**Background**

An integrator that builds electronics assembly halls needs a line that presses metal contacts into circuit boards. Each line goes to one customer's site, between board machines already chosen. The product is a pin insertion line with four insertion stations and an inlet conveyor. Each station has its own reel of contacts.

**Goals**

- Insert four contacts a second per station in rows at 5.08 mm pitch, at any angle, within 0.15 mm of the hole's centre.
- Press with 900 N for the largest future contacts. The first contact needs 100 N.
- Record every insertion force, read the board's bar code and find its printed marks.
- Change a station to another contact in 20 minutes, without realignment.

**Constraints**

- Boards: 80 × 80 to 420 × 360 mm, 1 to 4 mm thick, up to 3 kg, with parts 25 mm high on both faces. Holes may lie anywhere except within 5 mm of the leading and trailing edges and 10 mm of the side edges.
- First contact: 0.64 mm square, for 1.0 mm holes, in strip with a paper interleaf. Reels are 800 mm in diameter, 40 mm wide and up to 12 kg, with a 25.4 mm bore and an 8.5 mm drive hole 27 mm from the centre.
- Board transfer to IPC-SMEMA-9851 at 940 mm. Surfaces that carry boards are antistatic.
- In production: at most 5.5 m long and 2.7 m deep. Nothing above 2.3 m, open or shut.
- Delivered in loads of at most 1,300 kg, through a doorway 1.3 m wide.
- Supply: 400 V three-phase, 2.8 kW per station, and air at 5 to 8 bar.
- No access to moving parts. One emergency stop halts the whole line.
- Volume: 15 lines a year.

The maker is a special-machinery builder with machining, sheet metal, welding, moulding, printing and electronics shops, and suppliers for castings, forgings, extrusions, gears, heat treatment and coatings.

## Design

**What the board demands**

The largest board has holes over 410 × 340 mm. Every one must meet the pressing tool above and a support below, or the board bends. Parts 25 mm high on both faces mean that tool and support must both withdraw before the board moves.

**Where the motion goes**

| Choice | Taken | Rejected, and why |
|---|---|---|
| Reaching each hole | Board on an XY table; head and anvil on one fixed axis | Moving head: the anvil must follow it, so four long axes instead of two, and the strip must follow too |
| Pressing | Servo and ball screw | Air: 900 N at 5 bar needs 1,800 mm². Two 53 mm strokes, four times a second, use about 280 l/min of free air, with no controlled depth |
| Cutting the contact free | Levers driven by the head | Own air cylinder: 768 N needs a 44 mm bore beside the finger, and separate timing |
| Line structure | Four like cells | One machine: 4,460 kg against a 1,300 kg load limit |

The moving table sets the cell's width. Its rails are 666 mm long and travel 412 mm, so they sweep 1,078 mm. The hood is 1,091 mm wide inside and the pitch is 1,100 mm.

**A table low enough for 940 mm**

The bed's top is at 765 mm and the table's deck at 854 mm. The Y screw hangs under the bed, which saves its height in the stack. Windows in saddle and table let the 20 mm anvil post reach the whole hole area; the table's, 448 × 376 mm, leaves 8 and 5 mm beside it.

Each table axis has a 2.4 N m servo and a 20 mm lead screw: 0.9 × 2.4 × 2π / 0.02 = 680 N continuous. With about 50 kg moving in Y, a 5.08 mm step takes 2√(0.00508 / 13.6) = 39 ms, before rotor inertia and friction.

**Closing 900 N round the board**

Two 38.1 mm steel cheeks form a C-frame, so the press force doesn't pass through the bed. At full Y travel the saddle ends at 1,068 mm from the cell's front; the throat is at 1,075 mm. The web behind it is 140 mm deep, 575 mm from the press axis to its middle.

- Bending: 900 × 575 / (2 × 38.1 × 140² / 6) = 2.1 MPa.
- Opening from the web's bending: about 0.024 mm. Stiffness, not strength, sets the size.

Both press units are dowelled to the same cheek, which puts finger and anvil in line.

| Axis | Needed | Available |
|---|---|---|
| Head, 3.2 N m, 20 mm lead | 900 N | 905 N |
| Anvil, 2.4 N m, 10 mm lead | 900 N | 1,357 N |

Both motors have brakes. The press axis lies 45 mm from the screw, so the ram's two guide blocks share 40 N m. Spindle thrust passes through a 2 kN load cell, which records each insertion. A 0.32 N m servo with a 2:1 belt turns each spindle.

The anvil withdraws 38 mm. Its slit tip carries 900 / 9.8 = 92 MPa at the face. The post has no guide of its own above the spindle, which keeps a second alignment out of the bed but leaves a long overhang.

**One stroke cuts, turns and presses**

Feeder and cutter form a kit on two dowels and two M8 screws. A servo-driven star wheel advances the strip. The carrier is cut at two edges, each 2 × 0.64 mm; at 300 N/mm² that takes 768 N. Rollers on the ram run in lever grooves that open and shut the knives by force. At the cut, the roller stands 43 mm above the punch lever's pivot and 20 mm inside it, the toe 62 mm below it, and the groove slopes 2.4 mm in 6.7 mm. The head supplies 768 × 62 / (43 × 6.7/2.4 − 20) ≈ 480 N before friction.

The finger's split socket grips the contact by 0.04 mm. The cut is done just before the finger meets the shoulders at 12 mm of travel; it turns between 26 and 42 mm. The thinner tine is only 0.7 mm thick over a 12 mm slit. Its share of the first contact's load is 50 N, against roughly 200 N for buckling (π² × 210,000 × 0.06 / (4 × 12²)). It isn't a 900 N finger; larger contacts need their own, on the same 6 mm shank.

**Handing boards along**

Antistatic belts carry the board's edges, and a stepper-driven rear rail sets the width. Air clamps hold boards of 1 to 4 mm. Neighbouring tables run together to pass a board, which leaves 34 mm between idler centres. An 80 mm board still has its middle on the first belt when it reaches the second.

**Reel, guard and operator**

The reel stands behind on a 50.8 mm square tube. The reel's 12 kg alone acts 492 mm out: 58 N m, or about 7 MPa. A motor winds up the paper.

The guard opens upward by 70°, to about 2.03 m. At 90° its handle would reach 2.31 m, over the limit. A lock holds it shut until motion has stopped.

**Making sixty cells a year**

That number suits plate, tube and milled stock; casting patterns would serve few pieces each.

| Pieces | Material | Process, and what it asks |
|---|---|---|
| Base frame | S235 tube and plate | Saw, drill, MIG weld; bed pads faced afterwards |
| Bed, cheeks, press plates | S235 | Plasma, mill; bed and press plates also ground. Related seats are cut in one set-up |
| Covers | DC01, 1.52 to 2.28 mm | Laser, fold; open flanges |
| Saddle, table plate | 6061 | Rout; rounded window corners |
| Drive housings, conveyor blocks | 6061 | Mill; few directions of access |
| Rams, turn plates | 7075 | Mill; both ram bores in one set-up |
| Spindles, anvil posts | 42CrMo4 | Turn; spindle bearing seats ground together |
| Kit body, track, wheel, cutter housing | 42CrMo4 | Mill; guideway in one set-up |
| Finger, anvil tip, knives, levers | O1 | Turn or mill, harden, grind; slits open to a saw |
| Strip funnels | PA12 | Powder print; tapered slot inside a tube |
| Guard pane, inlet pane | PET, PC | Hot bend; rout |

Motors, ball screws, guides, bearings, drives, sensors, safety devices and the monitor are bought.

**Leads, assembly and service**

Three energy chains serve saddle, table and rear rail. Leads rise through sleeved holes in the bed.

The bases are welded, faced and coated. Drives, press units, kit and conveyor are built on the bench, then fitted to the bed with the C-frame. The bed is lowered onto its pads and held by ten M10 screws; hood, guard and reel unit follow. The program links the four bases while still open, but the maker finishes each cell on its own. For delivery the inlet comes off; on site the cells are levelled and linked from inside the cabinets. The rear panel comes off for the Y drive and anvil.

**Check against the brief**

| Target | Verdict |
|---|---|
| Board sizes, thickness, 3 kg | Met for size and thickness: the rear rail travels 360 − 80 = 280 mm, and the clamps close from 5.5 to 0.5 mm above the belts; grip of belts and clamps at 3 kg to be tested |
| Parts 25 mm high | Met: 30.4 mm above the thickest board, 30 mm below |
| Hole area | Met: 412 × 346 mm |
| Any angle | Met: ±180° |
| Four contacts a second | To be tested. At 1,000 mm/s the head's two 53 mm strokes take at least 107 of the 250 ms, so the other moves must overlap |
| 0.15 mm placement | To be tested; the anvil's overhang is the weak spot, and the errors of cameras, table and finger are still to be added up |
| 900 N | Met by drives (the head's 905 N leaves little for friction, but its peak is 2,710 N and the anvil's 4,070 N, which the drives must limit to spare the 2 kN load cells) and frame, but not by the first contact's finger |
| 100 N, first contact | To be tested on the finger |
| Force record | Provided; calibration to be tested |
| Marks and bar code | Marks met: one camera, 82 mm beside the finger, would cover only 206 + 210 − 82 = 334 mm of a 420 mm board, so a second stands 82 mm to the finger's other side and covers the 86 mm left over. At front and rear their axes stop 7 mm short of the board's edges, which their 20 mm view takes in. Both also read the bar code; one over 20 mm long needs joined pictures, to be tested with the longest one; a reader outside the right camera would miss 126 mm at the left end and 62 mm at the front. The thickness gauge hangs there, as it needs only one spot: it reaches the rear 18 mm of even an 80 mm board |
| 20-minute change | To be tested; the kit comes out between the two cameras' lenses with 82 − 14 − 67 = 1 mm on each side, and a knocked camera would need realigning, so packing behind both camera brackets must widen the gap, which their overlapping views allow |
| Reel and strip | Met for reel size: 25 mm arbor, 8 mm drive pin 27 mm from the centre; the gear motor's bearings must be checked for 12 kg hung 54 mm from its face; strip feeding to be tested |
| SMEMA, 940 mm | Height and edge support met; the gaps of 27 mm after the inlet and 34 mm between cells miss the standard's 19 mm. Table rails and end idlers must reach 8 mm further at each end (27 − 8 = 19, with nothing to spare and so to be measured; 34 − 16 = 18). They then sweep 1,094 mm, more than the hood's inside, so the wall slots must run along the whole Y travel and reach below the rails' underside at 904 mm, with the inlet's rear side notched to match and covers outside at both ends of the line; as neighbouring rails then pass 6 mm apart (1,100 − 1,094), each table's end buffers must stop it in under 3 mm instead of 6, which is to be tested |
| Antistatic support | The belts are antistatic, but tables and inlet conveyor have no earth leads yet: these must run to both rails, through the energy chains where parts move, and the resistance from belt to earth be measured |
| Length, depth, height | Met: 4.98, 2.40 and 2.03 m |
| Load and doorway | Met on the mass budget: 1,115 kg a cell, about 1,130 mm wide over the turned monitor |
| Supply | 400 V met where the supply has a neutral, which the 230 V drives need; elsewhere a transformer must feed them, its size to be worked out; the air circuit is laid out for 6 bar, so clamps and scrap ejector are to be tested at 5 bar; 2.8 kW is an estimate to be tested: the servos' ratings alone add up to 3.55 kW, so the draw over a full cycle must be worked out, and the drives limited to suit |
| No access | Missed at the rear, where reel and paper winder turn in the open; neighbouring machines must also close the inlet and outlet. Reel and winder need a cover with a safety switch on its door, within the 0.3 m of depth left, and fixed tunnels must join the line to its neighbours, with the reach through them worked out. The cabinet doors' latches alone would let a running cell be opened, so each door shuts in front of a safety switch that stops the line; stopping time to be tested |
| One stop for the line | Provided by linked safety relays; stopping time to be tested |
| 15 lines a year | The chosen processes suit it, with no dedicated casting or moulding tools; the shop hours for 60 cells are still to be worked out |

One nuisance remains: a guard opens only once its own monitor is swung straight. That monitor then stands over the guard to its left, and must be swung back before that one opens.

**Open reels and wide gaps**

The changes named in the table aren't in the model that follows yet. Reel cover, tunnels, longer rails, earth leads and camera packing hold up its release; the transformer does so only for a site without a neutral.

design.py (build123d, millimetres) builds the pieces and their assembly, and ends with product, the parts list, where each made piece names the folder of its shop programs. Its other words: bodies: what moves as one, the first standing still; joints: a tree, each at 0 in the pose drawn; cables: drawn only; order: each copy with the way it comes from, and how far; show: about six seconds of the product at work; yearly: how many are made in a year; spec: the ratings, loads, sizes and flows of such a product. Part 1 of 6:

FILE: design.py
"""Pin insertion line: four like cells and an inlet conveyor.

Each cell clamps a circuit board on an XY table, cuts a contact from a reeled strip, turns it and
presses it in against a rising anvil. In a cell, x = 0 is its middle and y = 0 its front.
"""
import functools
import math
from collections import defaultdict
from contextlib import contextmanager

from build123d import *


# ---- Line and base frame
CELLS, CELL_PITCH, CELL_W, CELL_D = 4, 1100, 1098, 1290
BED_Z, BED_T, PAD_T, CORNER_PAD, PAD_L = 765, 25, 15.88, 165, 70
POST, POST_R, POST_X, POST_Y = 76.2, 10, 511, 38
RAIL_W, TOP_RAIL_H, RAIL_R = 63.5, 76.2, 8
LEVELLER_D, FOOT_AT, ANCHOR_PCD = 90, (7, 7), 66
TUBE_WALL = 6.35
UPRIGHT_T, UPRIGHT_WALL, UPRIGHT_R, UPRIGHT_YS = 31.75, 3, 5, (450, 800)
FORK_PAD_T, FORK_PAD_L, FORK_PAD_W, FORK_PAD_YS = 15.875, 150, 44.45, (305, 985)
FRAME_LOW, FRAME_TOP = 117, BED_Z - BED_T - PAD_T
BAY_LOW, BAY_TOP = FRAME_LOW + RAIL_W, FRAME_TOP - TOP_RAIL_H
BAY_H, BAY_W, BAY_D = BAY_TOP - BAY_LOW, 2 * POST_X - POST, CELL_D - 2 * POST_Y - POST
FLOOR_T, FLOOR_Z, MULLION_T = 6.35, 128.4, 6.35
BOLT_INSET, LINK_OFFSET = 12, 350  # bed bolts, and bolts from cell to cell
BED_BOLTS = [(s * (POST_X - BOLT_INSET), y) for s in (-1, 1) for y in (POST_Y + BOLT_INSET, *UPRIGHT_YS, CELL_D - POST_Y - BOLT_INSET)]
BED_BOLTS += [(0, POST_Y + BOLT_INSET), (0, CELL_D - POST_Y - BOLT_INSET)]
Y_CHAIN_X = -370
GROMMET_D, GROMMETS = 60, [(-300, 1170), (300, 1170), (-440, 130), (Y_CHAIN_X, 830)]
CONSOLE_LEADS, CONSOLE_LEAD_ZS = (-490, 100), (795, 1010)  # they rise in the hood's corner, clear of the table and its motor lead

# ---- Base panels and doors
PANEL_T, PANEL_FLANGE, PANEL_SCREW_Y = 1.9, 28, 17
LEAD_HOLE, REAR_LEAD, REAR_GLAND, RECESS_LEAD, MONITOR_LEAD_UP = 30, (-400, 60), (-350, 60), (-115, -20), 440
SIDE_SCREWS, REAR_SCREWS = [(x, PANEL_SCREW_Y) for x in (-400, 400)], [(x, -PANEL_SCREW_Y) for x in (-330, 330)]
DOOR_W, DOOR_H, DOOR_D, DOOR_Y, DOOR_X, DOOR_GAP = 467, 464, 22, 8, 236, 1.6
DOOR_Z = BAY_LOW + DOOR_GAP + DOOR_H / 2
DOOR_PIVOT_X, DOOR_PIVOT_Y, DOOR_STOP, DOOR_SWING = 455, 21, (440, 35), {-1: 108.5, 1: 88}
LATCH_X, LATCH_ZS, PANEL_HOLE = 56, (-160, 160), 22.5
DOOR_SWITCH_AT, DOOR_SWITCH_Y, DOOR_SWITCH_L, SWITCH_NUT_T = (18, 494), DOOR_Y + PANEL_T + 3, 60, 4  # its face is 3 from the shut door
RECESS_W, RECESS_H, RECESS_D = 296, 278, 110
AIR_UNIT_HOLES = [(-75, 22), (5, 22)]
VENT, VENT_CUT, VENTS = 150, 125, [(-80, 104), (123, -121)]
SOCKETS, SOCKET_SCREW = [(85, 110), (155, 110)], 52

# ---- Hood; heights count from the bed
HOOD_T, HOOD_X, HOOD_Y, HOOD_BACK, HOOD_H = 2.28, 548, 10, 1283, 845
KNEE_Z, LEAN = 285, 28
BROW_Y = HOOD_Y + (HOOD_H - KNEE_Z) * math.tan(math.radians(LEAN))
SLOPE_L = (HOOD_H - KNEE_Z) / math.cos(math.radians(LEAN))
CONSOLE_W, COLUMN_W = 273, 111
OPENING_W, OPENING_X = 2 * HOOD_X - CONSOLE_W - COLUMN_W, (CONSOLE_W - COLUMN_W) / 2
PLATE_T, RIB_DEPTH = 6.35, 48
SLOT_Y, SLOT_Z = (205, 595), (145, 212)
WALL_FLANGE, WALL_SCREW_INSET, WALL_SCREW_YS, WALL_SCREW_ZS = 32, 20, (150, 640, 1130), (60, 400, 780)
ROOF_Y, ROOF_FLANGE, ROOF_SCREW_DROP, ROOF_SCREW_YS, ROOF_SCREW_XS = 660, 32, 21, (720, 1220), (-250, 250)
STOP_BUTTON, BUTTON_XS, BUTTON_UP = (120, 200), (86, 125, 164, 203), 58
TOWER_X, TOWER_Y, TOWER_D, TOWER_BASE_H, LAMP_H, TOWER_SCREW = 50, 910, 62, 127, 50, 27
TOWER_PLATE, TOWER_PLATE_T, TOWER_LEAD_HOLE = 96, 3.04, 16
SILL_H, SWITCH_X, SWITCH_ZS = 105, 338, (28, 68)
ISOLATOR_AT, ISOLATOR_SCREW, REAR_HANDLE_X, REAR_HANDLE_Z, HANDLE_L = (470, 215), 70, 508, 525, 180
REEL_LEAD_HOLE, SCRAP_HOSE_HOLE, EJECTOR_AT, AIR_SCREW = (-200, 80), (-240, 220), (-330, 220), 36
LOCK_X, LOCK_Y, LOCK_SCREW, TONGUE_Z, TONGUE_SCREW = 270, 44, 25, 119, 22  # guard lock

# ---- Guard
GUARD_W, GUARD_BAR, GUARD_T, GUARD_WALL, GUARD_R = 706, 41.275, 19.05, 2, 2.5
GUARD_LOW, GUARD_BACK, SKIRT_H, GUARD_RAIL_H = 85, 652, 47.625, 57.15
GUARD_FOOT = GUARD_LOW + SKIRT_H
PANE_T, PANE_W, PANE_SCREW_X = 5, 664, 321
PANE_SCREWS = {"leg": (110,), "slope": (90, 320, 550), "top": (90, 270)}  # along each bar
HINGE_X, HINGE_Y, HINGE_Z, HINGE_HOLES, GUARD_SWING = 277, 656, HOOD_H + 6, (15, 20), 70
STRUT_X, STRUT_FOOT, STRUT_HEAD, ROD_EYE_W = 343.5, (190, 545), (450, 800), 6  # gas springs
TUBE_PIVOT_L, TUBE_EYE_PLAY = 25, 0.5

# ---- Monitor, about its swivel; heights count from the bed
SWIVEL_X, SWIVEL_Y, SWIVEL_Z, MONITOR_TURN = 40, 228, 780, 35
MONITOR_W, MONITOR_H, MONITOR_T, MONITOR_Z, VESA = 466, 278, 40, 788, 100
ARM_L, ARM_W, ARM_H, STOP_PIN_R, STOP_PIN_D = 178, 38, 25.4, 24, 8
SWIVEL_D, SWIVEL_SINK, SWIVEL_WASHER_T, MOUNT_BAR, MOUNT_NOSE = 16, 28, 3, (63.5, 76.2), 36
MOUNT_HOLES, BACKING_UP = [(SWIVEL_X + x, up) for x in (-20, 20) for up in (490, 535)], (470, 555)
SHELF_T, SHELF_W, NECK_W, SHELF_Z, SHELF_FLAT, SHELF_L, SHELF_TILT = 4.76, 460, 150, 580, 65, 135, 18

# ---- Inlet; heights count from the bed
INLET_L, INLET_Y, INLET_LOW, INLET_TOP, INLET_GUSSET = 586, (132, 692), 68, 358, (330, 110, 8)
INLET_LEAD = (660, 255)
INLET_SCREWS = [(y, z) for y in (150, 674) for z in (36, 334)]
STAY_LEG, STAY_T, STAY_Y, STAY_Z = 50.8, 4.76, (60, 1276), 305

# ---- Ball screw drive, shared by all four linear axes
AXIS_H, HOUSING_W, HOUSING_L, CAP_T, CAP_PCD, CAP_NIP = 42, 80, 83, 6, 44, 0.3
CAP_ANGLES = (0, 90, 180, 270)  # between the nut's screws, so that the buffer has 6 to give
MOTOR_PILOT, MOTOR_PCD, MOTOR_SHAFT, MOTOR_FLANGE_T = 70, 90, 19, 8  # 80 mm servo flange
SMALL_PILOT, SMALL_PCD, SMALL_SHAFT, SMALL_L, SMALL_FLANGE_T = 30, 46, 8, 85, 5  # 40 mm servo flange
MOTOR_L = {"Table motor": 125, "Head motor": 185, "Anvil motor": 165}
SCREW_D, JOURNAL_D, BEARING_D, BEARING_W = 20, 15, 32, 9  # 7002 and 6002
NUT_D, NUT_L, NUT_FLANGE_T, NUT_PCD, BRACKET_T = 36, 55, 10, 47, 40
BUFFER_L, SUPPORT_T = 12, 20
HOUSING_FEET = [(x, z) for x in (-30, 30) for z in (-14, -50)]
SUPPORT_FEET, COUPLING_SCREWS = (-20, 20), [(14, -39), (14, -63)]
NUT_HOME = CAP_T + BUFFER_L

# ---- Size 20 profile guides
GUIDE_H, GUIDE_RAIL_H, GUIDE_SEAT, GUIDE_PITCH, TABLE_RAIL_L, PRESS_RAIL_L = 30, 17.5, 9, 60, 820, 160
GUIDE_RAIL_W, GUIDE_BLOCK_W, BLOCK_HOLES = 20, 44, [(along, across) for along in (-18, 18) for across in (-16, 16)]
# Room on each side: the master guide is pushed against its seat's datum wall; the other guide is set parallel by the carriage
SEAT_DEPTH, SEAT_PLAYS = 2, [(0, 0.3), (0.5, 0.5)]

# ---- Table, about the middle of the largest board
TRANSFER_Z, TABLE_Y, AXIS_Y = 940, 400, 570  # SMEMA transfer height
BOARD_L, BOARD_W, BOARD_MIN, BOARD_T = 420, 360, 80, 1.6
X_RANGE, Y_RANGE = (-206, 206), (-3, 343)
SADDLE_T, TABLE_T = 18, 15
SADDLE_Z = BED_Z - SEAT_DEPTH + GUIDE_H
SADDLE_TOP = SADDLE_Z + SADDLE_T
TABLE_Z = SADDLE_TOP - SEAT_DEPTH + GUIDE_H
DECK_Z = TABLE_Z + TABLE_T
Y_RAIL_X, Y_RAIL_Y, Y_BLOCK_YS = 300, 580, (-170, 190)
X_RAIL_YS, X_BLOCK_X = (-220, 240), 150
Y_SCREW_X, Y_NUT_Y, Y_NUT_BOLT = 152, 140, 18
X_SCREW_Y, X_NUT_X, X_NUT_BOLT, X_NUT_BOLT_Y = -292, 90, 11, -228
X_NUT_AT, Y_NUT_AT = NUT_HOME - X_RANGE[0], NUT_HOME + Y_RANGE[1]
X_SCREW_L, Y_SCREW_L = (NUT_HOME + high - low + NUT_L + BUFFER_L for low, high in (X_RANGE, Y_RANGE))
X_DRIVE_X = X_NUT_X - BRACKET_T / 2 - NUT_FLANGE_T - X_NUT_AT
Y_DRIVE_Y = TABLE_Y + Y_NUT_Y + BRACKET_T / 2 + NUT_FLANGE_T + Y_NUT_AT
JUNCTION_AT, JUNCTION_SCREW = (0, 248), 35
SLOT_COVER_L, SLOT_COVER_W, SLOT_COVER_H, SLOT_COVER_T = 770, 84, 26, 1.52

# ---- Energy chains; a connector's sizes are length, width, height and screw
AXIS_CONNECTOR, WIDTH_CONNECTOR = (24, 42, 12, 4), (16, 22, 10, 3)
X_CHAIN_Y, X_CHAIN_ENDS, Y_CHAIN_ENDS, WIDTH_CHAIN_ENDS = 304, (-12, 100), (502, 338), (-68, 223)  # the fixed and the moving connector
CHAIN_BRACKET_T, CHAIN_BRACKET_H, CHAIN_BRACKET_WEB, CHAIN_BRACKET_FEET = 3.04, 74, -31, [(-22, -48), (-42, -48)]
CHAIN_ARM_SCREW = (6, 7.5)  # along the rail, and from its inner face

# ---- Conveyor
BELT_Z = TRANSFER_Z - DECK_Z
BOARD_RAIL_Y, BOARD_RAIL_T, BOARD_RAIL_Z, RAIL_END = BOARD_W / 2 + 0.5, 12, (-36, 5), 6
RAIL_FLARE, EDGE_ZONE = (8, 2), 5  # IPC-SMEMA-9851: a lead-in of 3 or more at up to 30 degrees, and 5 under the board's edge
PULLEY_D, PULLEY_BACK, PULLEY_Z, IDLER_D, BELT_T, BELT_Y = 18, 9, -22, 10, 1, (0.7, 4.2)
SNUB_BACK, SNUB_Z = 23, -13  # a third idler lifts the returning belt round the pulley
TABLE_RUN, INLET_RUN = (327, 238, 286, 321), (281, 200, 100, 238)  # x of idlers, width shafts, lead screws and energy chain
FOOT_W, FOOT_T, FOOT_H, SLIDER_T, FOOT_SCREW, RAIL_SCREW, RAIL_SCREW_Z = 48, 20, 70, 32, 19, 5.5, 60
WIDTH_SHAFT_D, WIDTH_SHAFT_Z, BUSHING_D, LEAD_Z, LEAD_HOLDER_T, LEAD_HOLDER_BORE = 12.7, 22, 22.25, 31, 10, 10
RAIL_BACK = BOARD_RAIL_Y + BOARD_RAIL_T
WIDTH_SHAFT_L = 2 * (RAIL_BACK + FOOT_T) + SLIDER_T
STEPPER_Y, STEPPER_HOLE, STEPPER_BRACKET_T, STEPPER_FOOT = 242, 15.5, 3.04, (12, 25)  # NEMA 17
CLAMP_STROKE, CLAMP_Z, CYLINDER_SCREW, CYLINDER_Y = 5, 10.5, (21, -26), -25
# From the table's sensor the belts count on until the board lies centred, within reach of camera and finger
BOARD_SENSOR_XS, BOARD_SENSOR_Z, HOME_SENSOR = {TABLE_RUN: BOARD_MIN / 2, INLET_RUN: BOARD_L / 2}, 1.2, (0, 33)
BARREL_END, SENSOR_END = 24, 28  # from the face that a sensor looks out of

# ---- Press unit, about the insertion axis; z counts from the board
PRESS_SCREW_Y, PRESS_PLATE_T, PRESS_PLATE_X, PRESS_PLATE_Z = 45, 25, 104, (73, 335)
PRESS_PLATE_Y = PRESS_SCREW_Y + AXIS_H
PRESS_RAIL_X, PRESS_RAIL_Z, PRESS_SCREW_L = 52, 160, 135
RAM_X, RAM_Z, WING_X, WING_T, RAM_PASSAGE = 25.5, (140, 220), 78, 15, 23
EAR_X, EAR_Y, WAIST_X, LEAD_SLOT = 43, (-20, -10), 18.5, (7, 7.5)  # the cutter's levers pass the ram's waist
HEAD_STROKE, ANVIL_STROKE, OVERRUN, PRESS_FORCE = 55, 40, 2, 900
PRESS_DRIVE_Z = RAM_Z[1] + NUT_FLANGE_T + OVERRUN + NUT_HOME
SPINDLE_D, SPINDLE_BEARING_D, SPINDLE_BEARING_W, SPINDLE_BEARING_ZS, PRELOAD_SPRING_H = 12, 28, 8, (143, 202), 1  # 7001
NOSE_Z, NOSE_D, NOSE_SOCKET = 118, 11.5, 18
SHANK_D, SHANK_L, SHANK_SOCKET, SHANK_SCREW, SHANK_FLAT, FLAT_DEPTH = 6, 13, 16, 7, 10, 0.5
TURN_PLATE_T, TURN_Y, TURN_BELT_Z, TURN_PULLEY_Z, TURN_PITCH_DS = 6, -54.7, 237, 228, (25, 12.5)
TURN_PLATE_HOLES = [(x, y) for x in (-17, 17) for y in (-14.5, 14.5)]
ANVIL_ZERO = BED_Z - BED_T + PRESS_PLATE_Z[0]
ANVIL_LIFT, ANVIL_TIP_L, ANVIL_POST_D, WIPER_D = ANVIL_STROKE - OVERRUN, 48, 20, 24
ANVIL_POST_L = TRANSFER_Z - ANVIL_LIFT - ANVIL_TIP_L - (ANVIL_ZERO - NOSE_Z)
FINGER_Z, FINGER_D, FINGER_MOUTH, FINGER_GRIP = 57, 4, 1.4, 0.04
SAW_D, SAW_W, SAW_L = 20, 0.4, 12
DIE_FLAT, PUNCH_FLAT = (0.3, 6.5), (1, 12.5)  # on the finger: distance from its axis, and length
ANVIL_D, MOUTH_LEAD_IN, ANVIL_MOUTH = 5, 0.2, (1.5, 6, 1, 8)  # hole and its depth, slit and its depth
SENSOR_ZS, LENS_X, GAUGE_Y, SENSOR_BRACKET_T = (130, 160), 22, 55, 4.76

# ---- C-frame
C_T, C_X, C_FRONT, C_THROAT, C_BACK, C_ARM = 38.1, 88, AXIS_Y + PRESS_PLATE_Y + PRESS_PLATE_T, 1075, 1215, 260
C_LOW, C_HIGH = BED_Z - BED_T, TRANSFER_Z + PRESS_PLATE_Z[0]
C_BOLT_ZS, C_BED_YS = (100, 200, 300), (760, 890, 1020)
C_DOWEL_ZS, C_DOWEL_YS, C_DOWEL_D, C_DOWEL_L, C_DOWEL_IN = (135, 265), (795, 985), 8, 40, 16
DIAMOND_LAND, DIAMOND_FLANK = 1.5, 30
SPACER_T, SPACER_YS, SPACER_BOLT_ZS = 20, (985, 1170), (55, 105)
STRIP_TUBE_D, STRIP_TUBE_WALL, STRIP_TUBE_Y, STRIP_Z = 23.812, 1.5, (771, 1325), TRANSFER_Z + 46.3  # tall parts on the board pass under it
FUNNEL_D, FUNNEL_L, FUNNEL_MOUTH, FUNNEL_SLOT, FUNNEL_LAND, FUNNEL_SCREW = 20.4, 60, 18.8, (1.6, 17.5), 15, 8

# ---- Kit: feeder and cutter
PIN, PIN_PITCH, PIN_Z, CARRIER_Z, SHOULDER = 0.64, 5.08, (38, 54.5), (43, 45), 1.04
PIN_TIP, PIN_POINT = 0.24, 0.5
KIT_X, KIT_Y, KIT_Z, KIT_SCREW_X, KIT_DOWEL_X, KIT_DOWEL_D = 56, (20.5, 182), (63, 73), 30, 46, 4
TRACK_X, TRACK_Y, TRACK_LOW, TRACK_GAP, COVER_T = -10, (7, 200), 35, 0.8, 4
ENTRY_YS, ENTRY_TOP, ENTRY_FLARE = (179, 188, 192), 57.5, 1.5  # the groove opens up and down, then to both sides
TRACK_SCREW_YS, COVER_SCREW_YS, COVER_SCREW_Z, BRAKE_Y = (72, 120), (25, 88, 178), 59.6, 61
WHEEL_NOTCHES, NOTCH_W, WHEEL_Z, WHEEL_SCREW = 24, 0.9, (45.3, 47.3, 61), 10  # the rim takes the contacts at their roots
WHEEL_R, WHEEL_Y = WHEEL_NOTCHES * PIN_PITCH / (2 * math.pi), 29 * PIN_PITCH

# ---- Cutter, with the head at home
SLIDE_W, SLIDE_Z, SLIDE_PLAY, LEDGE_T, CUTTER_COVER_T = 13, (37.5, 53), 0.03, 3, 10
CUTTER_X, HORN_X, HORN_TOP, TIE_TOP, GUIDE_XS, STOP_X, STOP_Z = 67, 44.5, 120, 79, (9, 35), 57, (44.5, 54)
CUTTER_SCREW_X, CUTTER_DOWEL_X, STOP_SCREW, SLUG_PORT, SLUG_HOSE_D = 29, 18, (62, 49), (-31.5, 42), 6
KNIFE_TOP, CUT_CLEARANCE, PUNCH_TIP, PUNCH_RAKE, BLADE_ROOT, DIE_LAND, DIE_ROOT = 45.2, 0.05, 1, 0.2, 7, 2, 5
ROOT_R = 0.762  # at the floors of hardened pieces
PIVOT, PIVOT_D, NEEDLE_D, NEEDLE_W, TOE, TOE_D = (56, 108), 10, 14, 12, (44, 46), 9
ROLLER, ROLLER_D, ROLLER_STUD = (36, 162), 16, 6  # in line with a screw of the ram's wing
LEVER_T, LEVER_TOP, CAM_DEPTH, CAM_PLAYS, CAM_R = 12.9, 175, 9.3, (0.02, 0.33), 4  # play at the outer and the inner flank
# The roller's way along each groove: head travel, and offset toward the axis
CAM_PATHS = {"punch": [(8.7, 0), (15.4, 2.4), (23, -0.9), (60, 0)], "die": [(13.9, 0), (18.4, -1.6), (60, 0)]}
KNIVES, KNIFE_STROKES = ("die", "punch"), {"punch": (-1.8, 2.4), "die": (-2.8, 0)}  # open against the stop, and shut
SPRING_Z, SPRING_X, SPRING_D, SPRING_WIRE, SPRING_COILS, SPRING_FREE = 59, (21, 43), 7, 0.9, 10, 28

# ---- Reel unit
REEL_D, REEL_W, REEL_Y, REEL_Z = 800, 40, 1785, 1345
ARBOR_D, HUB_L, GEAR_SHAFT_D = 25, 22, 15
DRIVE_PIN_D, DRIVE_PIN_R, HUB_FLANGE_T = 8, 27, 9
WINDER_Y, WINDER_Z, LOOP_SENSOR_UP = 1624, 756, 255
CORE_D, PAPER_SLOT, SPOOL_D, SPOOL_T, SPOOL_BORE, SPOOL_PCD = 74, (3.175, 8), 300, 2.28, 40, 56
REEL_ARM, REEL_ARM_WALL, REEL_ARM_R, REEL_ARM_RISE, REEL_ARM_L = 50.8, 3, 5, 45, 900
MOUNT_T, MOUNT_X, GEAR_HOLE = 9.53, -44, 33
REEL_ARM_X = MOUNT_X - MOUNT_T - REEL_ARM / 2
REEL_FOOT_Y, REEL_FOOT_Z = CELL_D - POST_Y + RAIL_W / 2, FRAME_TOP - TOP_RAIL_H / 2
REEL_FOOT_HOLES = [(x, z) for x in (-60, 60) for z in (-18, 18)]

# ---- Controls: x and height on the control plate
CONTROL_Y, CONTROL_W, CONTROL_H, CONTROL_T, CONTROL_FEET = 400, 880, 490, 3.04, (-380, 0, 380)
CONTROL_Z = FLOOR_Z + FLOOR_T
DRIVE_Z, DRIVE_SCREW = 370, 82
LARGE_DRIVE_XS, SMALL_DRIVE_XS = (-400, -330, -260, -190), (-125, -70, -15)
COMPUTER_X, VALVES_AT = 250, (385, 170)
DIN_X, DIN_Z, DIN_L, DIN_SCREW = -150, 150, 560, 270  # EN 60715 rail, 35 x 7.5
PCB_AT, PCB_L, PCB_W, PCB_T, STANDOFF_L = (225, 150), 120, 80, 1.6, 12
PCB_HOLES = [(x, y) for x in (-55, 55) for y in (-35, 35)]
PCB_PLUGS = {"supply": (-38, 1), "bus": (-5, 1), "valves": (34, 1), "tower": (-28, -1), "upstream": (12, -1), "downstream": (36, -1)}  # x, edge

# ---- Where each panel has its earth stud or screw
EARTHS = {"control plate": (-420, 70), "floor": (-420, -320), "bed": (-340, 1225), "side panel": (0, PANEL_SCREW_Y), "rear panel": (380, 60),
          "door": (160, 12), "wall": (WALL_SCREW_INSET, 1200), "rear wall": (-380, 60), "roof": (20, 780), "guard": (-230, 640)}

# ---- Edge breaks on the cut edges that a hand meets
CUT_BREAK, BED_BREAK = 0.3, 0.5

# ---- Fasteners
PITCH = {3: 0.5, 4: 0.7, 5: 0.8, 6: 1, 8: 1.25, 10: 1.5, 12: 1.75, 16: 2}
CLEAR = {3: 3.4, 4: 4.5, 5: 5.5, 6: 6.6, 8: 9, 10: 11}
CAP_HEAD = {3: (5.5, 2.5), 4: (7, 3), 5: (8.5, 4), 6: (10, 5), 8: (13, 6), 10: (16, 8)}  # ISO 4762: head, key
CLINCH = {4: (5.4, 7.9), 5: (6.4, 8.7)}  # self-clinching nuts: hole, body
LEAD_IN, DOWEL_GRIP, DOWEL_PLAY, RIVET_NUT_D, STUD_D = 0.5, 0.03, 0.02, 6, 5
# Set screws, shoulder screws and all screws of table, press units and kit go in with medium thread locker.

UP, DOWN, LEFT, RIGHT, FRONT, BACK = (0, 0, 1), (0, 0, -1), (-1, 0, 0), (1, 0, 0), (0, -1, 0), (0, 1, 0)
SIDES, CUT = (-1, 1), Mode.SUBTRACT
STEEL, SHEET, TOOL_STEEL, ALLOY_STEEL = "mild steel S235", "steel DC01", "tool steel O1", "alloy steel 42CrMo4"
ALUMINIUM, HARD_ALUMINIUM, SHEET_ALUMINIUM = "aluminium 6061-T6", "aluminium 7075-T6", "aluminium 5052-H32"
GREY, FRAME_GREY, CHARCOAL = "#bfc2c2 paint", "#a9adaf paint", "#23272e paint"
BLACK, PALE, DARK_STEEL = "black plastic", "#d2d2d0 plastic", "blackened steel"


# ======== Features that many pieces share

PIECES, THREADS = {}, []


def piece(**entry):
    """Lists a piece under the name of its function; a bought one also lists its threads."""
    def listed(build):
        folder = build.__name__.removeprefix("make_")
        record = PIECES[folder.replace("_", " ").capitalize()] = dict(entry) if "bought" in entry else {"folder": folder, **entry}

        @functools.cache
        @functools.wraps(build)
        def make():
            THREADS.clear()
            shape = build()
            if THREADS and "bought" in record:
                record["threads"] = list(THREADS)
            return shape
        return make
    return listed


def made(material, finish, **more):
    return piece(material=material, finish=finish, **more)


def bought(name, finish, grams, **more):
    return piece(bought=name, finish=finish, grams=grams, **more)


def across(axis, at):
    """The sketch plane square to an axis; its coordinates are (y, z), (x, z) or (x, y)."""
    return {"X": Plane.YZ.offset(at), "Y": Plane.XZ.offset(-at), "Z": Plane.XY.offset(at)}[axis]


def pull(sketch, axis, length, mode):
    extrude(sketch, length, dir={"X": RIGHT, "Y": BACK, "Z": UP}[axis], mode=mode)


def prism(axis, corners, start, end, mode=Mode.ADD):
    """An outline extruded along an axis; a corner's third number is its radius."""
    with BuildSketch(across(axis, start)) as outline:
        Polygon(*[corner[:2] for corner in corners], align=None)
        for u, v, radius in (corner for corner in corners if len(corner) == 3 and corner[2]):
            fillet(outline.vertices().sort_by_distance((u, v, 0))[0], radius)
    pull(outline.sketch, axis, end - start, mode)


def oblong(u0, u1, v0, v1, radius=0):
    return [(u0, v0, radius), (u1, v0, radius), (u1, v1, radius), (u0, v1, radius)]


def centred(width, height, radius=0, at=(0, 0)):
    return oblong(at[0] - width / 2, at[0] + width / 2, at[1] - height / 2, at[1] + height / 2, radius)


def symmetric(half):
    return [*half, *[(-corner[0], *corner[1:]) for corner in reversed(half)]]


def block(x0, x1, y0, y1, z0, z1, mode=Mode.ADD):
    prism("Z", oblong(x0, x1, y0, y1), z0, z1, mode)


def disc(axis, d, start, end, at=((0, 0),), mode=Mode.ADD):
    with BuildSketch(across(axis, start)) as circles:
        with Locations(*at):
            Circle(d / 2)
    pull(circles.sketch, axis, end - start, mode)


def hexagon(flats, start, end, mode=Mode.ADD):
    with BuildSketch(across("Z", start)) as outline:
        RegularPolygon(flats / 2, 6, major_radius=False)
    pull(outline.sketch, "Z", end - start, mode)


def turned(profile, mode=Mode.ADD):
    """A closed profile of (diameter, z), revolved about z."""
    with BuildSketch(Plane.XZ) as half:
        Polygon(*[(d / 2, z) for d, z in profile], align=None)
    revolve(half.sketch, Axis.Z, mode=mode)


def solid(profile, bore=0):
    """An outside profile, closed along the axis or along a bore."""
    return [(bore, profile[0][1]), *profile, (bore, profile[-1][1])]


def chamfered(d, length, edge=0.5):
    return [(d - 2 * edge, 0), (d, edge), (d, length - edge), (d - 2 * edge, length)]


def holes(axis, d, start, end, at=((0, 0),)):
    disc(axis, d, start, end, at, CUT)


def seat(axis, d, mouth, floor, at=(0, 0), lead_in=LEAD_IN):
    """A fitting bore with a lead-in at its mouth."""
    holes(axis, d, mouth, floor, [at])
    inward = Vector(spot(axis, (0, 0), floor - mouth))
    with Locations(Plane(spot(axis, at, mouth), z_dir=inward)):
        Cone(d / 2 + lead_in, d / 2, lead_in, align=(Align.CENTER, Align.CENTER, Align.MIN), mode=CUT)


def spot(axis, at, along):
    return {"X": (along, *at), "Y": (at[0], along, at[1]), "Z": (*at, along)}[axis]


def thread(axis, d, start, end, at=(0, 0), male=True, pitch=None):
    THREADS.append({"male": male, "d": d, "pitch": pitch or PITCH[d], "from": spot(axis, at, start), "to": spot(axis, at, end)})


def tapped(axis, m, mouth, end, at=((0, 0),), blind=False):
    """Tapped holes; a blind one is drilled three pitches deeper."""
    holes(axis, m, mouth, end, at)
    if blind:
        holes(axis, round(m - PITCH[m] + 0.01, 1), end, end + math.copysign(3 * PITCH[m], end - mouth), at)
    for point in at:
        thread(axis, m, mouth, end, point, male=False)


def bolt_circle(pcd, angles=(45, 135, 225, 315)):
    return [(pcd / 2 * math.cos(math.radians(a)), pcd / 2 * math.sin(math.radians(a))) for a in angles]


def beside(path, gap):
    """The line that runs a gap to the left of a path."""
    normals = [Vector(a[1] - b[1], b[0] - a[0]).normalized() for a, b in zip(path, path[1:])]
    shifts = [(n + m) * (gap / (1 + n.dot(m))) for n, m in zip([normals[0], *normals], [*normals, normals[-1]])]
    return [(u + shift.X, v + shift.Y) for (u, v), shift in zip(path, shifts)]


def bend_radius(t):
    return math.ceil(2 * t) / 2


def folded(axis, path, t, start, end, radius=None, mode=Mode.ADD):
    """Sheet that lies to the left of a path and is bent at its corners."""
    inner = radius or bend_radius(t)
    turns_left = [(b[0] - a[0]) * (c[1] - b[1]) > (b[1] - a[1]) * (c[0] - b[0]) for a, b, c in zip(path, path[1:], path[2:])]
    near = [0, *[inner + t * left for left in turns_left], 0]
    far = [0, *[inner + t * (not left) for left in turns_left], 0]
    prism(axis, [(*p, r) for p, r in zip(path, near)] + [(*p, r) for p, r in zip(beside(path, t), far)][::-1], start, end, mode)


def break_cut_edges(t, shortest=10):
    """Both edges of a sheet's outline and windows, but for the short ones where two flanges meet."""
    cut = [face for face in faces().filter_by(GeomType.PLANE) if 2 * face.area < t * face.outer_wire().length]
    chamfer([edge for face in cut for edge in face.edges() if edge.length > shortest], CUT_BREAK)


def box_tube(axis, width, height, wall, radius, start, end):
    prism(axis, centred(width, height, radius), start, end)
    prism(axis, centred(width - 2 * wall, height - 2 * wall, radius - wall), start, end, CUT)


def rail_holes(length):
    count = length // GUIDE_PITCH + 1
    return [(k - (count - 1) / 2) * GUIDE_PITCH for k in range(count)]


def guide_seats(middles, width=GUIDE_RAIL_W):
    """The walls of the milled seats for a pair of guides, the master's first."""
    return [(at - width / 2 - near, at + width / 2 + far) for at, (near, far) in zip(middles, SEAT_PLAYS)]


def hood_line(inset=0, back=HOOD_BACK, low=0):
    """The hood's side view from the rear of the roof to the foot of the front, so far inside its skin."""
    return beside([(back, HOOD_H), (BROW_Y, HOOD_H), (HOOD_Y, KNEE_Z), (HOOD_Y, low)], inset)


SLOPE = Pos(0, HOOD_Y, KNEE_Z) * Rot(90 - LEAN, 0, 0)  # y runs up the sloping front, z out of it


def slanted_holes(face, d, at, depth=30):
    with Locations(*[face * Pos(*point) for point in at]):
        Hole(d / 2, depth)


def slanted_taps(face, m, at, depth):
    """Blind tapped holes in what stands on the face."""
    with Locations(*[face * Pos(*point) for point in at]):
        for d, deep in ((m, depth), (round(m - PITCH[m] + 0.01, 1), depth + 3 * PITCH[m])):
            Cylinder(d / 2, deep, align=(Align.CENTER, Align.CENTER, Align.MIN), mode=CUT)
    for point in at:
        start, end = (tuple((face * Pos(*point, z)).position) for z in (0, depth))
        THREADS.append({"male": False, "d": m, "pitch": PITCH[m], "from": start, "to": end})


# ======== Base frame: one MIG weldment, powder coated after welding

@made(STEEL, FRAME_GREY)
def make_post():
    with BuildPart() as post:
        box_tube("Z", POST, POST, TUBE_WALL, POST_R, 0, FRAME_TOP - FRAME_LOW)
        chamfer(post.edges().filter_by(Plane.XY), CUT_BREAK)
    return post.part


def frame_rail(length, height, face, panel_screws):
    """A rail along x with the cabinet toward +y, tapped for a panel in its top (1) or bottom (-1) face."""
    box_tube("X", RAIL_W, height, TUBE_WALL, RAIL_R, -length / 2, length / 2)
    tapped("Z", 5, face * height / 2, face * (height / 2 - TUBE_WALL), panel_screws)


def door_pivot_holes(height, face):
    tapped("Z", 6, face * height / 2, face * (height / 2 - TUBE_WALL), [(x, y - POST_Y) for x, y in ((-DOOR_PIVOT_X, DOOR_PIVOT_Y), (DOOR_PIVOT_X, DOOR_PIVOT_Y), DOOR_STOP)])


@made(STEEL, FRAME_GREY)
def make_top_cross_rail():
    with BuildPart() as rail:
        box_tube("X", RAIL_W, TOP_RAIL_H, TUBE_WALL, RAIL_R, -BAY_W / 2, BAY_W / 2)
        door_pivot_holes(TOP_RAIL_H, -1)
    return rail.part


@made(STEEL, FRAME_GREY)
def make_top_rear_rail():
    with BuildPart() as rail:
        frame_rail(BAY_W, TOP_RAIL_H, -1, REAR_SCREWS)
        tapped("Y", 6, -RAIL_W / 2, TUBE_WALL - RAIL_W / 2, [(x - REEL_ARM_X, z) for x, z in REEL_FOOT_HOLES])
    return rail.part


@made(STEEL, FRAME_GREY)
def make_low_cross_rail():
    with BuildPart() as rail:
        frame_rail(BAY_W, RAIL_W, 1, REAR_SCREWS)
        door_pivot_holes(RAIL_W, 1)
    return rail.part


@made(STEEL, FRAME_GREY)
def make_top_side_rail():
    with BuildPart() as rail:
        frame_rail(BAY_D, TOP_RAIL_H, -1, SIDE_SCREWS)
        for d, face in ((CLEAR[6], -RAIL_W / 2), (12, RAIL_W / 2)):  # one bolt goes to the next cell, and one comes from it
            holes("Y", d, face, 0, [(LINK_OFFSET, 0)])
        tapped("Y", 6, -RAIL_W / 2, TUBE_WALL - RAIL_W / 2, [(-LINK_OFFSET, 0)])
    return rail.part


@made(STEEL, FRAME_GREY)
def make_low_side_rail():
    with BuildPart() as rail:
        frame_rail(BAY_D, RAIL_W, 1, SIDE_SCREWS)
    return rail.part


@made(STEEL, FRAME_GREY)
def make_upright():
    with BuildPart() as upright:
        box_tube("Z", POST, UPRIGHT_T, UPRIGHT_WALL, UPRIGHT_R, 0, BAY_H)
        holes("Y", 4, UPRIGHT_T / 2, 0, [(0, BAY_H / 2)])  # vent
    return upright.part


@made(STEEL, FRAME_GREY)
def make_mullion():
    with BuildPart() as mullion:  # the doors shut against it
        block(-RAIL_W / 2, RAIL_W / 2, 0, MULLION_T, 0, BAY_H)
        holes("Y", 12.5, 0, MULLION_T, [(s * DOOR_SWITCH_AT[0], DOOR_SWITCH_AT[1] - BAY_LOW) for s in SIDES])  # door switches
    return mullion.part


@made(STEEL, FRAME_GREY)
def make_foot_plate():
    with BuildPart() as plate:
        prism("Z", centred(POST - 6, POST - 6, POST_R - 3), -PAD_T, 0)
        tapped("Z", 16, -PAD_T, 0, [FOOT_AT])
    return plate.part


@made(STEEL, FRAME_GREY)
def make_fork_pad():
    with BuildPart() as pad:
        prism("Z", centred(FORK_PAD_L, FORK_PAD_W), -FORK_PAD_T, 0)
    return pad.part


@made(STEEL, GREY)
def make_corner_pad():
    out, reach, inner = -35, CORNER_PAD - POST_Y, 35
    with BuildPart() as pad:
        prism("Z", [(out, out, 8), (reach, out, 3), (reach, inner, inner), (inner, inner, 10), (inner, reach, inner), (out, reach, 3)], 0, PAD_T)
        tapped("Z", 10, PAD_T, 0, [(BOLT_INSET, BOLT_INSET)])
    return pad.part


@made(STEEL, GREY)
def make_bed_pad():
    with BuildPart() as pad:
        prism("Z", centred(PAD_L, PAD_L, 3), 0, PAD_T)
        tapped("Z", 10, PAD_T, 0, [(0, BOLT_INSET)])
    return pad.part


@made(STEEL, FRAME_GREY)
def make_cabinet_floor():
    x, y, corner = POST_X - RAIL_W / 2, CELL_D / 2 - POST_Y - RAIL_W / 2, 16
    with BuildPart() as floor:
        prism("Z", symmetric([(x - corner, -y), (x, corner - y), (x, y - corner), (x - corner, y)]), 0, FLOOR_T)
        tapped("Z", 6, FLOOR_T, 0, [(at, CONTROL_Y + 40 - CELL_D / 2) for at in CONTROL_FEET])
        tapped("Z", 5, FLOOR_T, 0, [EARTHS["floor"]])
    return floor.part


BED_SEATS = [(*walls, Y_RAIL_Y - TABLE_RAIL_L / 2 - 10, Y_RAIL_Y + TABLE_RAIL_L / 2 + 10) for walls in guide_seats((-Y_RAIL_X, Y_RAIL_X))]
BED_SEAT_R, BED_DOWELS = 8, [(s * C_X, y) for s in SIDES for y in C_DOWEL_YS]


@made(STEEL, "#dcdcda paint")
def make_bed():
    near, far, end = C_X - C_T / 2 - 2, C_X + C_T / 2 + 2, C_THROAT - 22
    with BuildPart() as bed:
        prism("Z", symmetric([(CELL_W / 2, 0, POST_R), (CELL_W / 2, CELL_D, POST_R), (far, CELL_D, 3), (far, end, 5), (near, end, 5), (near, CELL_D, 3)]), -BED_T, 0)
        chamfer(bed.edges().filter_by(Plane.XY), BED_BREAK)
        slot = (TABLE_Y + Y_NUT_Y + Y_RANGE[0] - 26, TABLE_Y + Y_NUT_Y + Y_RANGE[1] + 26)
        prism("Z", oblong(Y_SCREW_X - 34, Y_SCREW_X + 34, *slot, 6), -BED_T, 0, CUT)  # way of the Y nut bracket
        holes("Z", GROMMET_D, 0, -BED_T, GROMMETS)
        for walls in BED_SEATS:
            prism("Z", oblong(*walls, BED_SEAT_R), -SEAT_DEPTH, 0, CUT)
        seat("Z", WIPER_D, 0, -BED_T, (0, AXIS_Y))
        holes("Z", C_DOWEL_D - DOWEL_GRIP, 0, -BED_T, BED_DOWELS)
        holes("Z", CLEAR[10], 0, -BED_T, BED_BOLTS + [(s * C_X, y) for s in SIDES for y in C_BED_YS])
        holes("Z", CLEAR[6], 0, -BED_T, [(Y_SCREW_X + x, Y_DRIVE_Y - z) for x, z in drive_feet(Y_SCREW_L)])
        tapped("Z", 5, -SEAT_DEPTH, -15, [(s * Y_RAIL_X, Y_RAIL_Y + y) for s in SIDES for y in rail_holes(TABLE_RAIL_L)], blind=True)
        tapped("Z", 5, 0, -13, [EARTHS["bed"], *[(OPENING_X + LOCK_X + x, y) for x, y in LOCK_SCREWS]], blind=True)
        tapped("Z", 6, 0, -12, [(s * (HOOD_X - WALL_SCREW_INSET), y) for s in SIDES for y in WALL_SCREW_YS], blind=True)
        tapped("Z", 4, 0, -10, [(OPENING_X + x, HOOD_Y + 7) for x in ROOF_SCREW_XS], blind=True)
        tapped("Z", 4, 0, -10, [(Y_CHAIN_X + x, TABLE_Y + Y_CHAIN_ENDS[0]) for x in connector_screws(AXIS_CONNECTOR)], blind=True)
    return bed.part


def drive_feet(screw_length):
    return HOUSING_FEET + [(x, screw_length + SUPPORT_T / 2) for x in SUPPORT_FEET]


LINK_SPACER_PROFILE = chamfered(30, CELL_PITCH - 2 * POST_X - RAIL_W)


@made(ALUMINIUM, "aluminium")
def make_link_spacer():
    with BuildPart() as spacer:  # sets the pitch from cell to cell
        turned(solid(LINK_SPACER_PROFILE, CLEAR[6]))
    return spacer.part


@bought("rubber cable sleeve 60 for a 25 mm plate", "black rubber", 25, material="rubber")
def make_cable_sleeve():
    with BuildPart() as sleeve:
        turned([(54, -BED_T - 3), (GROMMET_D, -BED_T - 3), (GROMMET_D + 1.6, -BED_T), (GROMMET_D, -BED_T), (GROMMET_D, 0), (70, 0), (70, 2), (54, 2)])
    return sleeve.part


@bought("levelling foot M16 x 120, plate 90 with two anchor holes, 15 kN", "chrome", 650)
def make_levelling_foot():
    with BuildPart() as foot:
        turned([(0, 0), (LEVELLER_D, 0), (LEVELLER_D, 7), (LEVELLER_D - 12, 13), (40, 24), (26, 26), (24, 36), (16, 36), (16, 150), (0, 150)])
        hexagon(22, 36, 48)
        holes("Z", CLEAR[8], 0, 26, bolt_circle(ANCHOR_PCD, (45, 225)))
        holes("Z", 16, 12, 26, bolt_circle(ANCHOR_PCD, (45, 225)))
        thread("Z", 16, 48, 150)
    return foot.part


# ======== Base panels and doors

def bay_panel(length, screws, inward):
    """Its two flanges spring to the height of the welded bay."""
    path = [(inward * y, z) for y, z in ((PANEL_FLANGE, BAY_H), (0.5, BAY_H), (0.5, 0), (PANEL_FLANGE, 0))]
    folded("X", path[::inward], PANEL_T, 2 - length / 2, length / 2 - 2)
    holes("Z", 6, 0, BAY_H, screws)


@made(SHEET, FRAME_GREY)
def make_side_panel():
    with BuildPart() as panel:
        bay_panel(BAY_D, SIDE_SCREWS, 1)
        holes("Z", STUD_D, 0, PANEL_T, [EARTHS["side panel"]])
    return panel.part


@made(SHEET, FRAME_GREY)
def make_rear_panel():
    with BuildPart() as panel:  # comes off from outside, for the Y drive and the anvil
        bay_panel(BAY_W, REAR_SCREWS, -1)
        break_cut_edges(PANEL_T)
        for d, at in ((LEAD_HOLE, REAR_LEAD), (PANEL_HOLE, REAR_GLAND), (STUD_D, EARTHS["rear panel"])):
            holes("Y", d, 0, -5, [at])
    return panel.part


@bought("rubber grommet 30 x 24 for sheet to 2.3", "black rubber", 3, material="rubber")
def make_grommet():
    with BuildPart() as grommet:
        turned(solid([(LEAD_HOLE - 1, -5), (LEAD_HOLE + 1.6, -HOOD_T), (LEAD_HOLE, -HOOD_T), (LEAD_HOLE, 0), (36, 0), (34, 1.5)], 24))
    return grommet.part


@bought("cable gland M22 x 1.5 for 7 to 13 mm", BLACK, 12, material="PA6")
def make_cable_gland():
    with BuildPart() as gland:
        turned(solid([(22, -9), (22, 0), (25, 0), (25, 18), (18, 24)]))
        hexagon(27, 0, 4)
        holes("Z", 8.2, -9, 24)
        thread("Z", 22, 0, -9, pitch=1.5)
    return gland.part


def tray(width, height, depth, t):
    """A pan with its face on y = 0 and four flanges toward +y."""
    x, z, corner = width / 2, height / 2, t + bend_radius(t)
    folded("Z", [(-x, depth), (-x, 0), (x, 0), (x, depth)], t, corner - z, z - corner)
    folded("X", [(depth, z), (0, z), (0, -z), (depth, -z)], t, corner - x, x - corner)


def door_pan(side, latch_zs):
    tray(DOOR_W, DOOR_H, DOOR_D, PANEL_T)
    holes("Z", 8.2, -DOOR_H / 2, DOOR_H / 2, [(side * (DOOR_PIVOT_X - DOOR_X), DOOR_PIVOT_Y - DOOR_Y)])
    holes("Y", PANEL_HOLE, 0, PANEL_T, [(side * (LATCH_X - DOOR_X), z) for z in latch_zs])
    holes("Z", STUD_D, -DOOR_H / 2, 0, [(side * EARTHS["door"][0], EARTHS["door"][1])])


@made(SHEET, FRAME_GREY)
def make_left_door():
    with BuildPart() as door:
        door_pan(-1, (0,))
        prism("Y", centred(RECESS_W, RECESS_H, 2), 0, PANEL_T, CUT)
        break_cut_edges(PANEL_T, shortest=DOOR_D)
    return door.part


@made(SHEET, FRAME_GREY)
def make_right_door():
    with BuildPart() as door:
        door_pan(1, LATCH_ZS)
        for at in VENTS:
            prism("Y", centred(VENT_CUT, VENT_CUT, 1, at), 0, PANEL_T, CUT)
        for x, z in SOCKETS:
            prism("Y", centred(36, 86, 3, (x, z)), 0, PANEL_T, CUT)
            holes("Y", CLINCH[4][0], 0, PANEL_T, [(x, z + s * SOCKET_SCREW) for s in SIDES])
    return door.part


@made(SHEET, "#6f7375 paint")
def make_air_recess():
    with BuildPart() as recess:
        tray(RECESS_W + 2 * PANEL_T + 2, RECESS_H + 2 * PANEL_T + 2, RECESS_D, PANEL_T)
        holes("Y", CLEAR[5], 0, PANEL_T, [(-x, z) for x, z in AIR_UNIT_HOLES])
        holes("Y", LEAD_HOLE, 0, PANEL_T, [RECESS_LEAD])  # hoses and the dump valve's lead
    return recess.part


@bought("air service unit G1/4: shut-off valve, filter regulator, 24 V dump valve, pressure switch", "#e4e4e2 paint", 1400)
def make_air_unit():
    with BuildPart() as unit:
        block(-90, 20, -22, 0, -14, 14)
        for x0, x1, half in ((-125, -82, 24), (-78, -28, 26), (-24, 24, 20), (28, 66, 18)):
            prism("Z", oblong(x0, x1, -68, -22, 6), -half, half)
        disc("X", 20, -138, 88, [(-45, 0)])
        disc("Z", 30, 24, 62, [(-104, -45)])
        disc("Z", 36, 26, 84, [(-53, -45)])
        disc("Z", 36, -26, -112, [(-53, -45)])
        disc("Z", 12, -112, -126, [(-53, -45)])
        disc("Y", 40, -68, -86, [(-53, 0)])
        block(-14, 14, -60, -30, 20, 72)
        disc("Z", 20, -20, -58, [(0, -45)])
        block(34, 60, -58, -32, 18, 58)
        tapped("Y", 5, 0, -10, [(x, 0) for x, _ in AIR_UNIT_HOLES])
    return unit.part


def vent_grille(depth):
    """A smooth cowl on y = 0, open below, whose body snaps into the door; mat and blades are left off"""
    prism("Y", centred(VENT, VENT, 5), -14, 0)
    prism("Y", centred(VENT_CUT - 0.4, VENT_CUT - 0.4, 3), 0, depth)
    block(-68, 68, -12, -2, -VENT / 2, 68, CUT)
    holes("Y", 114, -2, depth)
    prism("Z", symmetric([(VENT_CUT / 2 + 0.6, PANEL_T + 0.05), (VENT_CUT / 2 - 0.2, PANEL_T + 5)]), -15, 15)


@bought("snap-in filter fan 150 x 150, 24 V 8 W", PALE, 600, material="ABS")
def make_filter_fan():
    with BuildPart() as fan:
        vent_grille(60)
        disc("Y", 44, 24, 60)
        block(-60, 60, 56, 60, -3, 3)
        block(-3, 3, 56, 60, -60, 60)
    return fan.part


@bought("snap-in outlet filter 150 x 150", PALE, 180, material="ABS")
def make_outlet_filter():
    with BuildPart() as outlet:
        vent_grille(20)
    return outlet.part


@bought("service socket in a bulkhead housing with a flap", "#d8d8d6 paint", 220)
def make_service_socket():
    with BuildPart() as socket:
        prism("Y", centred(48, 120, 5), -5, 0)
        prism("Y", centred(44, 90, 6), -26, -5)
        disc("X", 10, -18, 18, [(-24, 41)])
        block(-9, 9, -31, -26, -44, -28)
        prism("Y", centred(35, 85, 3), 0, 20)
        holes("Y", CLEAR[4], -5, 0, [(0, s * SOCKET_SCREW) for s in SIDES])
    return socket.part


LATCH = "quarter-turn latch M22 with a 35 mm cam"
CAM_BEHIND = DOOR_D + MULLION_T + 0.5


def latch_housing():
    with BuildPart() as housing:
        turned([(14.1, 4), (26, 4), (28, 0), (22, 0), (22, -18), (10.1, -18), (10.1, -4), (14.1, -4)])
        thread("Z", 22, 0, -18, pitch=1.5)
    return housing.part


@bought(LATCH, BLACK, 30)
def make_black_latch_housing():
    return latch_housing()


@bought(LATCH, FRAME_GREY, 30)
def make_grey_latch_housing():
    return latch_housing()


@bought(LATCH, "#55585b paint", 15)
def make_latch_barrel():
    with BuildPart() as barrel:
        turned([(0, 3), (14, 3), (14, -3.95), (10, -3.95), (10, -18.05), (14, -18.05), (14, -CAM_BEHIND), (0, -CAM_BEHIND)])
        prism("Z", centred(8, 8), -CAM_BEHIND, -CAM_BEHIND - 4)
        prism("Z", centred(10, 2), 3, 0, CUT)
    return barrel.part


@bought(LATCH, "zinc steel", 20)
def make_latch_cam():
    with BuildPart() as cam:
        prism("Z", oblong(-10, 35, -9, 9, 6), -CAM_BEHIND, -CAM_BEHIND - 4)
        prism("Z", centred(8, 8), -CAM_BEHIND, -CAM_BEHIND - 4, CUT)
    return cam.part


@bought("inductive safety switch M12 x 1, two channels, 24 V, for wiring in series", "chrome", 30)
def make_door_switch():
    with BuildPart() as switch:  # it sees the steel door
        disc("Z", 12, 0, -45)
        disc("Z", 11.5, -45, -DOOR_SWITCH_L)
        thread("Z", 12, 0, -45, pitch=1)
    return switch.part


@bought("sensor nut M12 x 1", "chrome", 4)
def make_switch_nut():
    with BuildPart() as nut:
        hexagon(17, 0, -SWITCH_NUT_T)
        holes("Z", 12, 0, -SWITCH_NUT_T)
        thread("Z", 12, 0, -SWITCH_NUT_T, male=False, pitch=1)
    return nut.part


@bought("ring nut M22 x 1.5", "zinc steel", 8)
def make_ring_nut():
    with BuildPart() as nut:
        hexagon(27, 0, -5)
        holes("Z", 22, 0, -5)
        thread("Z", 22, 0, -5, male=False, pitch=1.5)
    return nut.part


# ======== Hood: wall, skin and rib of each side are TIG welded

def hood_wall(inward):
    """A side wall with its outer face on x = 0, and its foot and rear flanges turned inward."""
    corner = HOOD_T + bend_radius(HOOD_T)
    back, brow, knee, foot = hood_line(HOOD_T, HOOD_BACK - corner, corner)
    prism("X", [back, (*brow, bend_radius(HOOD_T)), (*knee, bend_radius(HOOD_T)), foot, (HOOD_BACK - corner, corner)], 0, inward * HOOD_T)
    folded("Y", [(0, 20), (0, 0), (inward * WALL_FLANGE, 0)][::inward], HOOD_T, foot[0], HOOD_BACK - corner)
    folded("Z", [(inward * WALL_FLANGE, HOOD_BACK), (0, HOOD_BACK), (0, HOOD_BACK - 20)][::inward], HOOD_T, corner, back[1])
    prism("X", oblong(*SLOT_Y, *SLOT_Z, 3), 0, inward * HOOD_T, CUT)
    break_cut_edges(HOOD_T, shortest=WALL_FLANGE)
    holes("Z", 7, 0, HOOD_T, [(inward * WALL_SCREW_INSET, y) for y in WALL_SCREW_YS])
    holes("Z", STUD_D, 0, HOOD_T, [(inward * EARTHS["wall"][0], EARTHS["wall"][1])])
    holes("Y", CLINCH[5][0], HOOD_BACK, HOOD_BACK - HOOD_T, [(inward * WALL_SCREW_INSET, z) for z in WALL_SCREW_ZS])

@made(SHEET, GREY)
def make_left_wall():
    with BuildPart() as wall:
        hood_wall(1)
        holes("X", 6, 0, HOOD_T, INLET_SCREWS)
        holes("X", LEAD_HOLE, 0, HOOD_T, [INLET_LEAD])  # lead of the inlet
    return wall.part


@made(STEEL, GREY)
def make_wall_stay():
    with BuildPart() as stay:  # stiffens the wall that the inlet hangs on
        prism("Y", [(0, 0), (STAY_LEG, 0), (STAY_LEG, STAY_T), (STAY_T, STAY_T), (STAY_T, STAY_LEG), (0, STAY_LEG)], *STAY_Y)
        holes("X", 6, 0, STAY_T, [(y, z - STAY_Z) for y, z in INLET_SCREWS[1::2]])
    return stay.part


@made(SHEET, GREY)
def make_right_wall():
    with BuildPart() as wall:
        hood_wall(-1)
    return wall.part


@made(SHEET, GREY)
def make_console():
    with BuildPart() as console:
        folded("X", hood_line(), HOOD_T, 0, CONSOLE_W)
        break_cut_edges(HOOD_T)
        holes("Y", PANEL_HOLE, HOOD_Y, HOOD_Y + HOOD_T, [STOP_BUTTON])  # IEC 60947-5-1 mounting holes
        slanted_holes(SLOPE, PANEL_HOLE, [(x, BUTTON_UP) for x in BUTTON_XS])
        slanted_holes(SLOPE, CLEAR[8], MOUNT_HOLES)
        slanted_holes(SLOPE, LEAD_HOLE, [(SWIVEL_X, MONITOR_LEAD_UP)])  # monitor lead
        holes("Z", TOWER_LEAD_HOLE, HOOD_H, HOOD_H - HOOD_T, [(TOWER_X, TOWER_Y)])
        holes("Z", CLINCH[5][0], HOOD_H, HOOD_H - HOOD_T, [(TOWER_X, TOWER_Y + s * TOWER_SCREW) for s in SIDES])
    return console.part


@made(SHEET, GREY)
def make_column_skin():
    with BuildPart() as skin:
        folded("X", hood_line(), HOOD_T, -COLUMN_W, 0)
        break_cut_edges(HOOD_T)
    return skin.part


@made(STEEL, GREY)
def make_hood_rib():
    back, brow, knee, foot = hood_line(HOOD_T, HOOD_BACK - 3)
    lower = hood_line(RIB_DEPTH, HOOD_BACK - 3)
    with BuildPart() as rib:
        prism("X", [back, (*brow, 3), (*knee, 3), foot, lower[3], (*lower[2], 30), (*lower[1], 30), lower[0]], -PLATE_T / 2, PLATE_T / 2)
        tapped("X", 5, PLATE_T / 2, -PLATE_T / 2, [(y, HOOD_H - ROOF_SCREW_DROP) for y in ROOF_SCREW_YS])
        tapped("X", 6, PLATE_T / 2, -PLATE_T / 2, [STRUT_FOOT])
    return rib.part


ROOF_D, ROOF_MID = HOOD_BACK - ROOF_Y, (HOOD_BACK + ROOF_Y) / 2


def hinge_screws(leaf):
    return [(s * HINGE_X + k * HINGE_HOLES[0], HINGE_Y + leaf * HINGE_HOLES[1]) for s in SIDES for k in SIDES]


@made(SHEET, GREY)
def make_roof():
    with BuildPart() as roof:
        tray(OPENING_W, ROOF_D, ROOF_FLANGE, HOOD_T)
        holes("X", 6, -OPENING_W / 2, OPENING_W / 2, [(ROOF_SCREW_DROP, y - ROOF_MID) for y in ROOF_SCREW_YS])
        holes("X", STUD_D, -OPENING_W / 2, 0, [(EARTHS["roof"][0], EARTHS["roof"][1] - ROOF_MID)])
        holes("Z", CLINCH[5][0], ROOF_D / 2, ROOF_D / 2 - HOOD_T, [(x, ROOF_SCREW_DROP) for x in ROOF_SCREW_XS])
        holes("Y", CLINCH[5][0], 0, HOOD_T, [(x, y - ROOF_MID) for x, y in hinge_screws(1)])
    return roof.part


REAR_WALL_SCREWS = [(s * (HOOD_X - WALL_SCREW_INSET), z) for s in SIDES for z in WALL_SCREW_ZS]
REAR_WALL_SCREWS += [(OPENING_X + x, HOOD_H - ROOF_SCREW_DROP) for x in ROOF_SCREW_XS]
REAR_HANDLE_SCREWS = [(s * REAR_HANDLE_X, REAR_HANDLE_Z + k * HANDLE_L / 2) for s in SIDES for k in SIDES]
ISOLATOR_SCREWS = [(ISOLATOR_AT[0], ISOLATOR_AT[1] + s * ISOLATOR_SCREW) for s in SIDES]
EJECTOR_SCREWS = [(EJECTOR_AT[0] + s * AIR_SCREW, EJECTOR_AT[1]) for s in SIDES]


@made(SHEET, GREY)
def make_rear_wall():
    with BuildPart() as wall:
        prism("Y", oblong(-HOOD_X, HOOD_X, 1, HOOD_H, 2), 0, HOOD_T)
        break_cut_edges(HOOD_T)
        holes("Y", 6.5, 0, HOOD_T, REAR_WALL_SCREWS + REAR_HANDLE_SCREWS + ISOLATOR_SCREWS + EJECTOR_SCREWS)
        holes("Y", LEAD_HOLE, 0, HOOD_T, [(0, STRIP_Z - BED_Z), ISOLATOR_AT, REEL_LEAD_HOLE, SCRAP_HOSE_HOLE])
        holes("Y", STUD_D, 0, HOOD_T, [EARTHS["rear wall"]])
    return wall.part
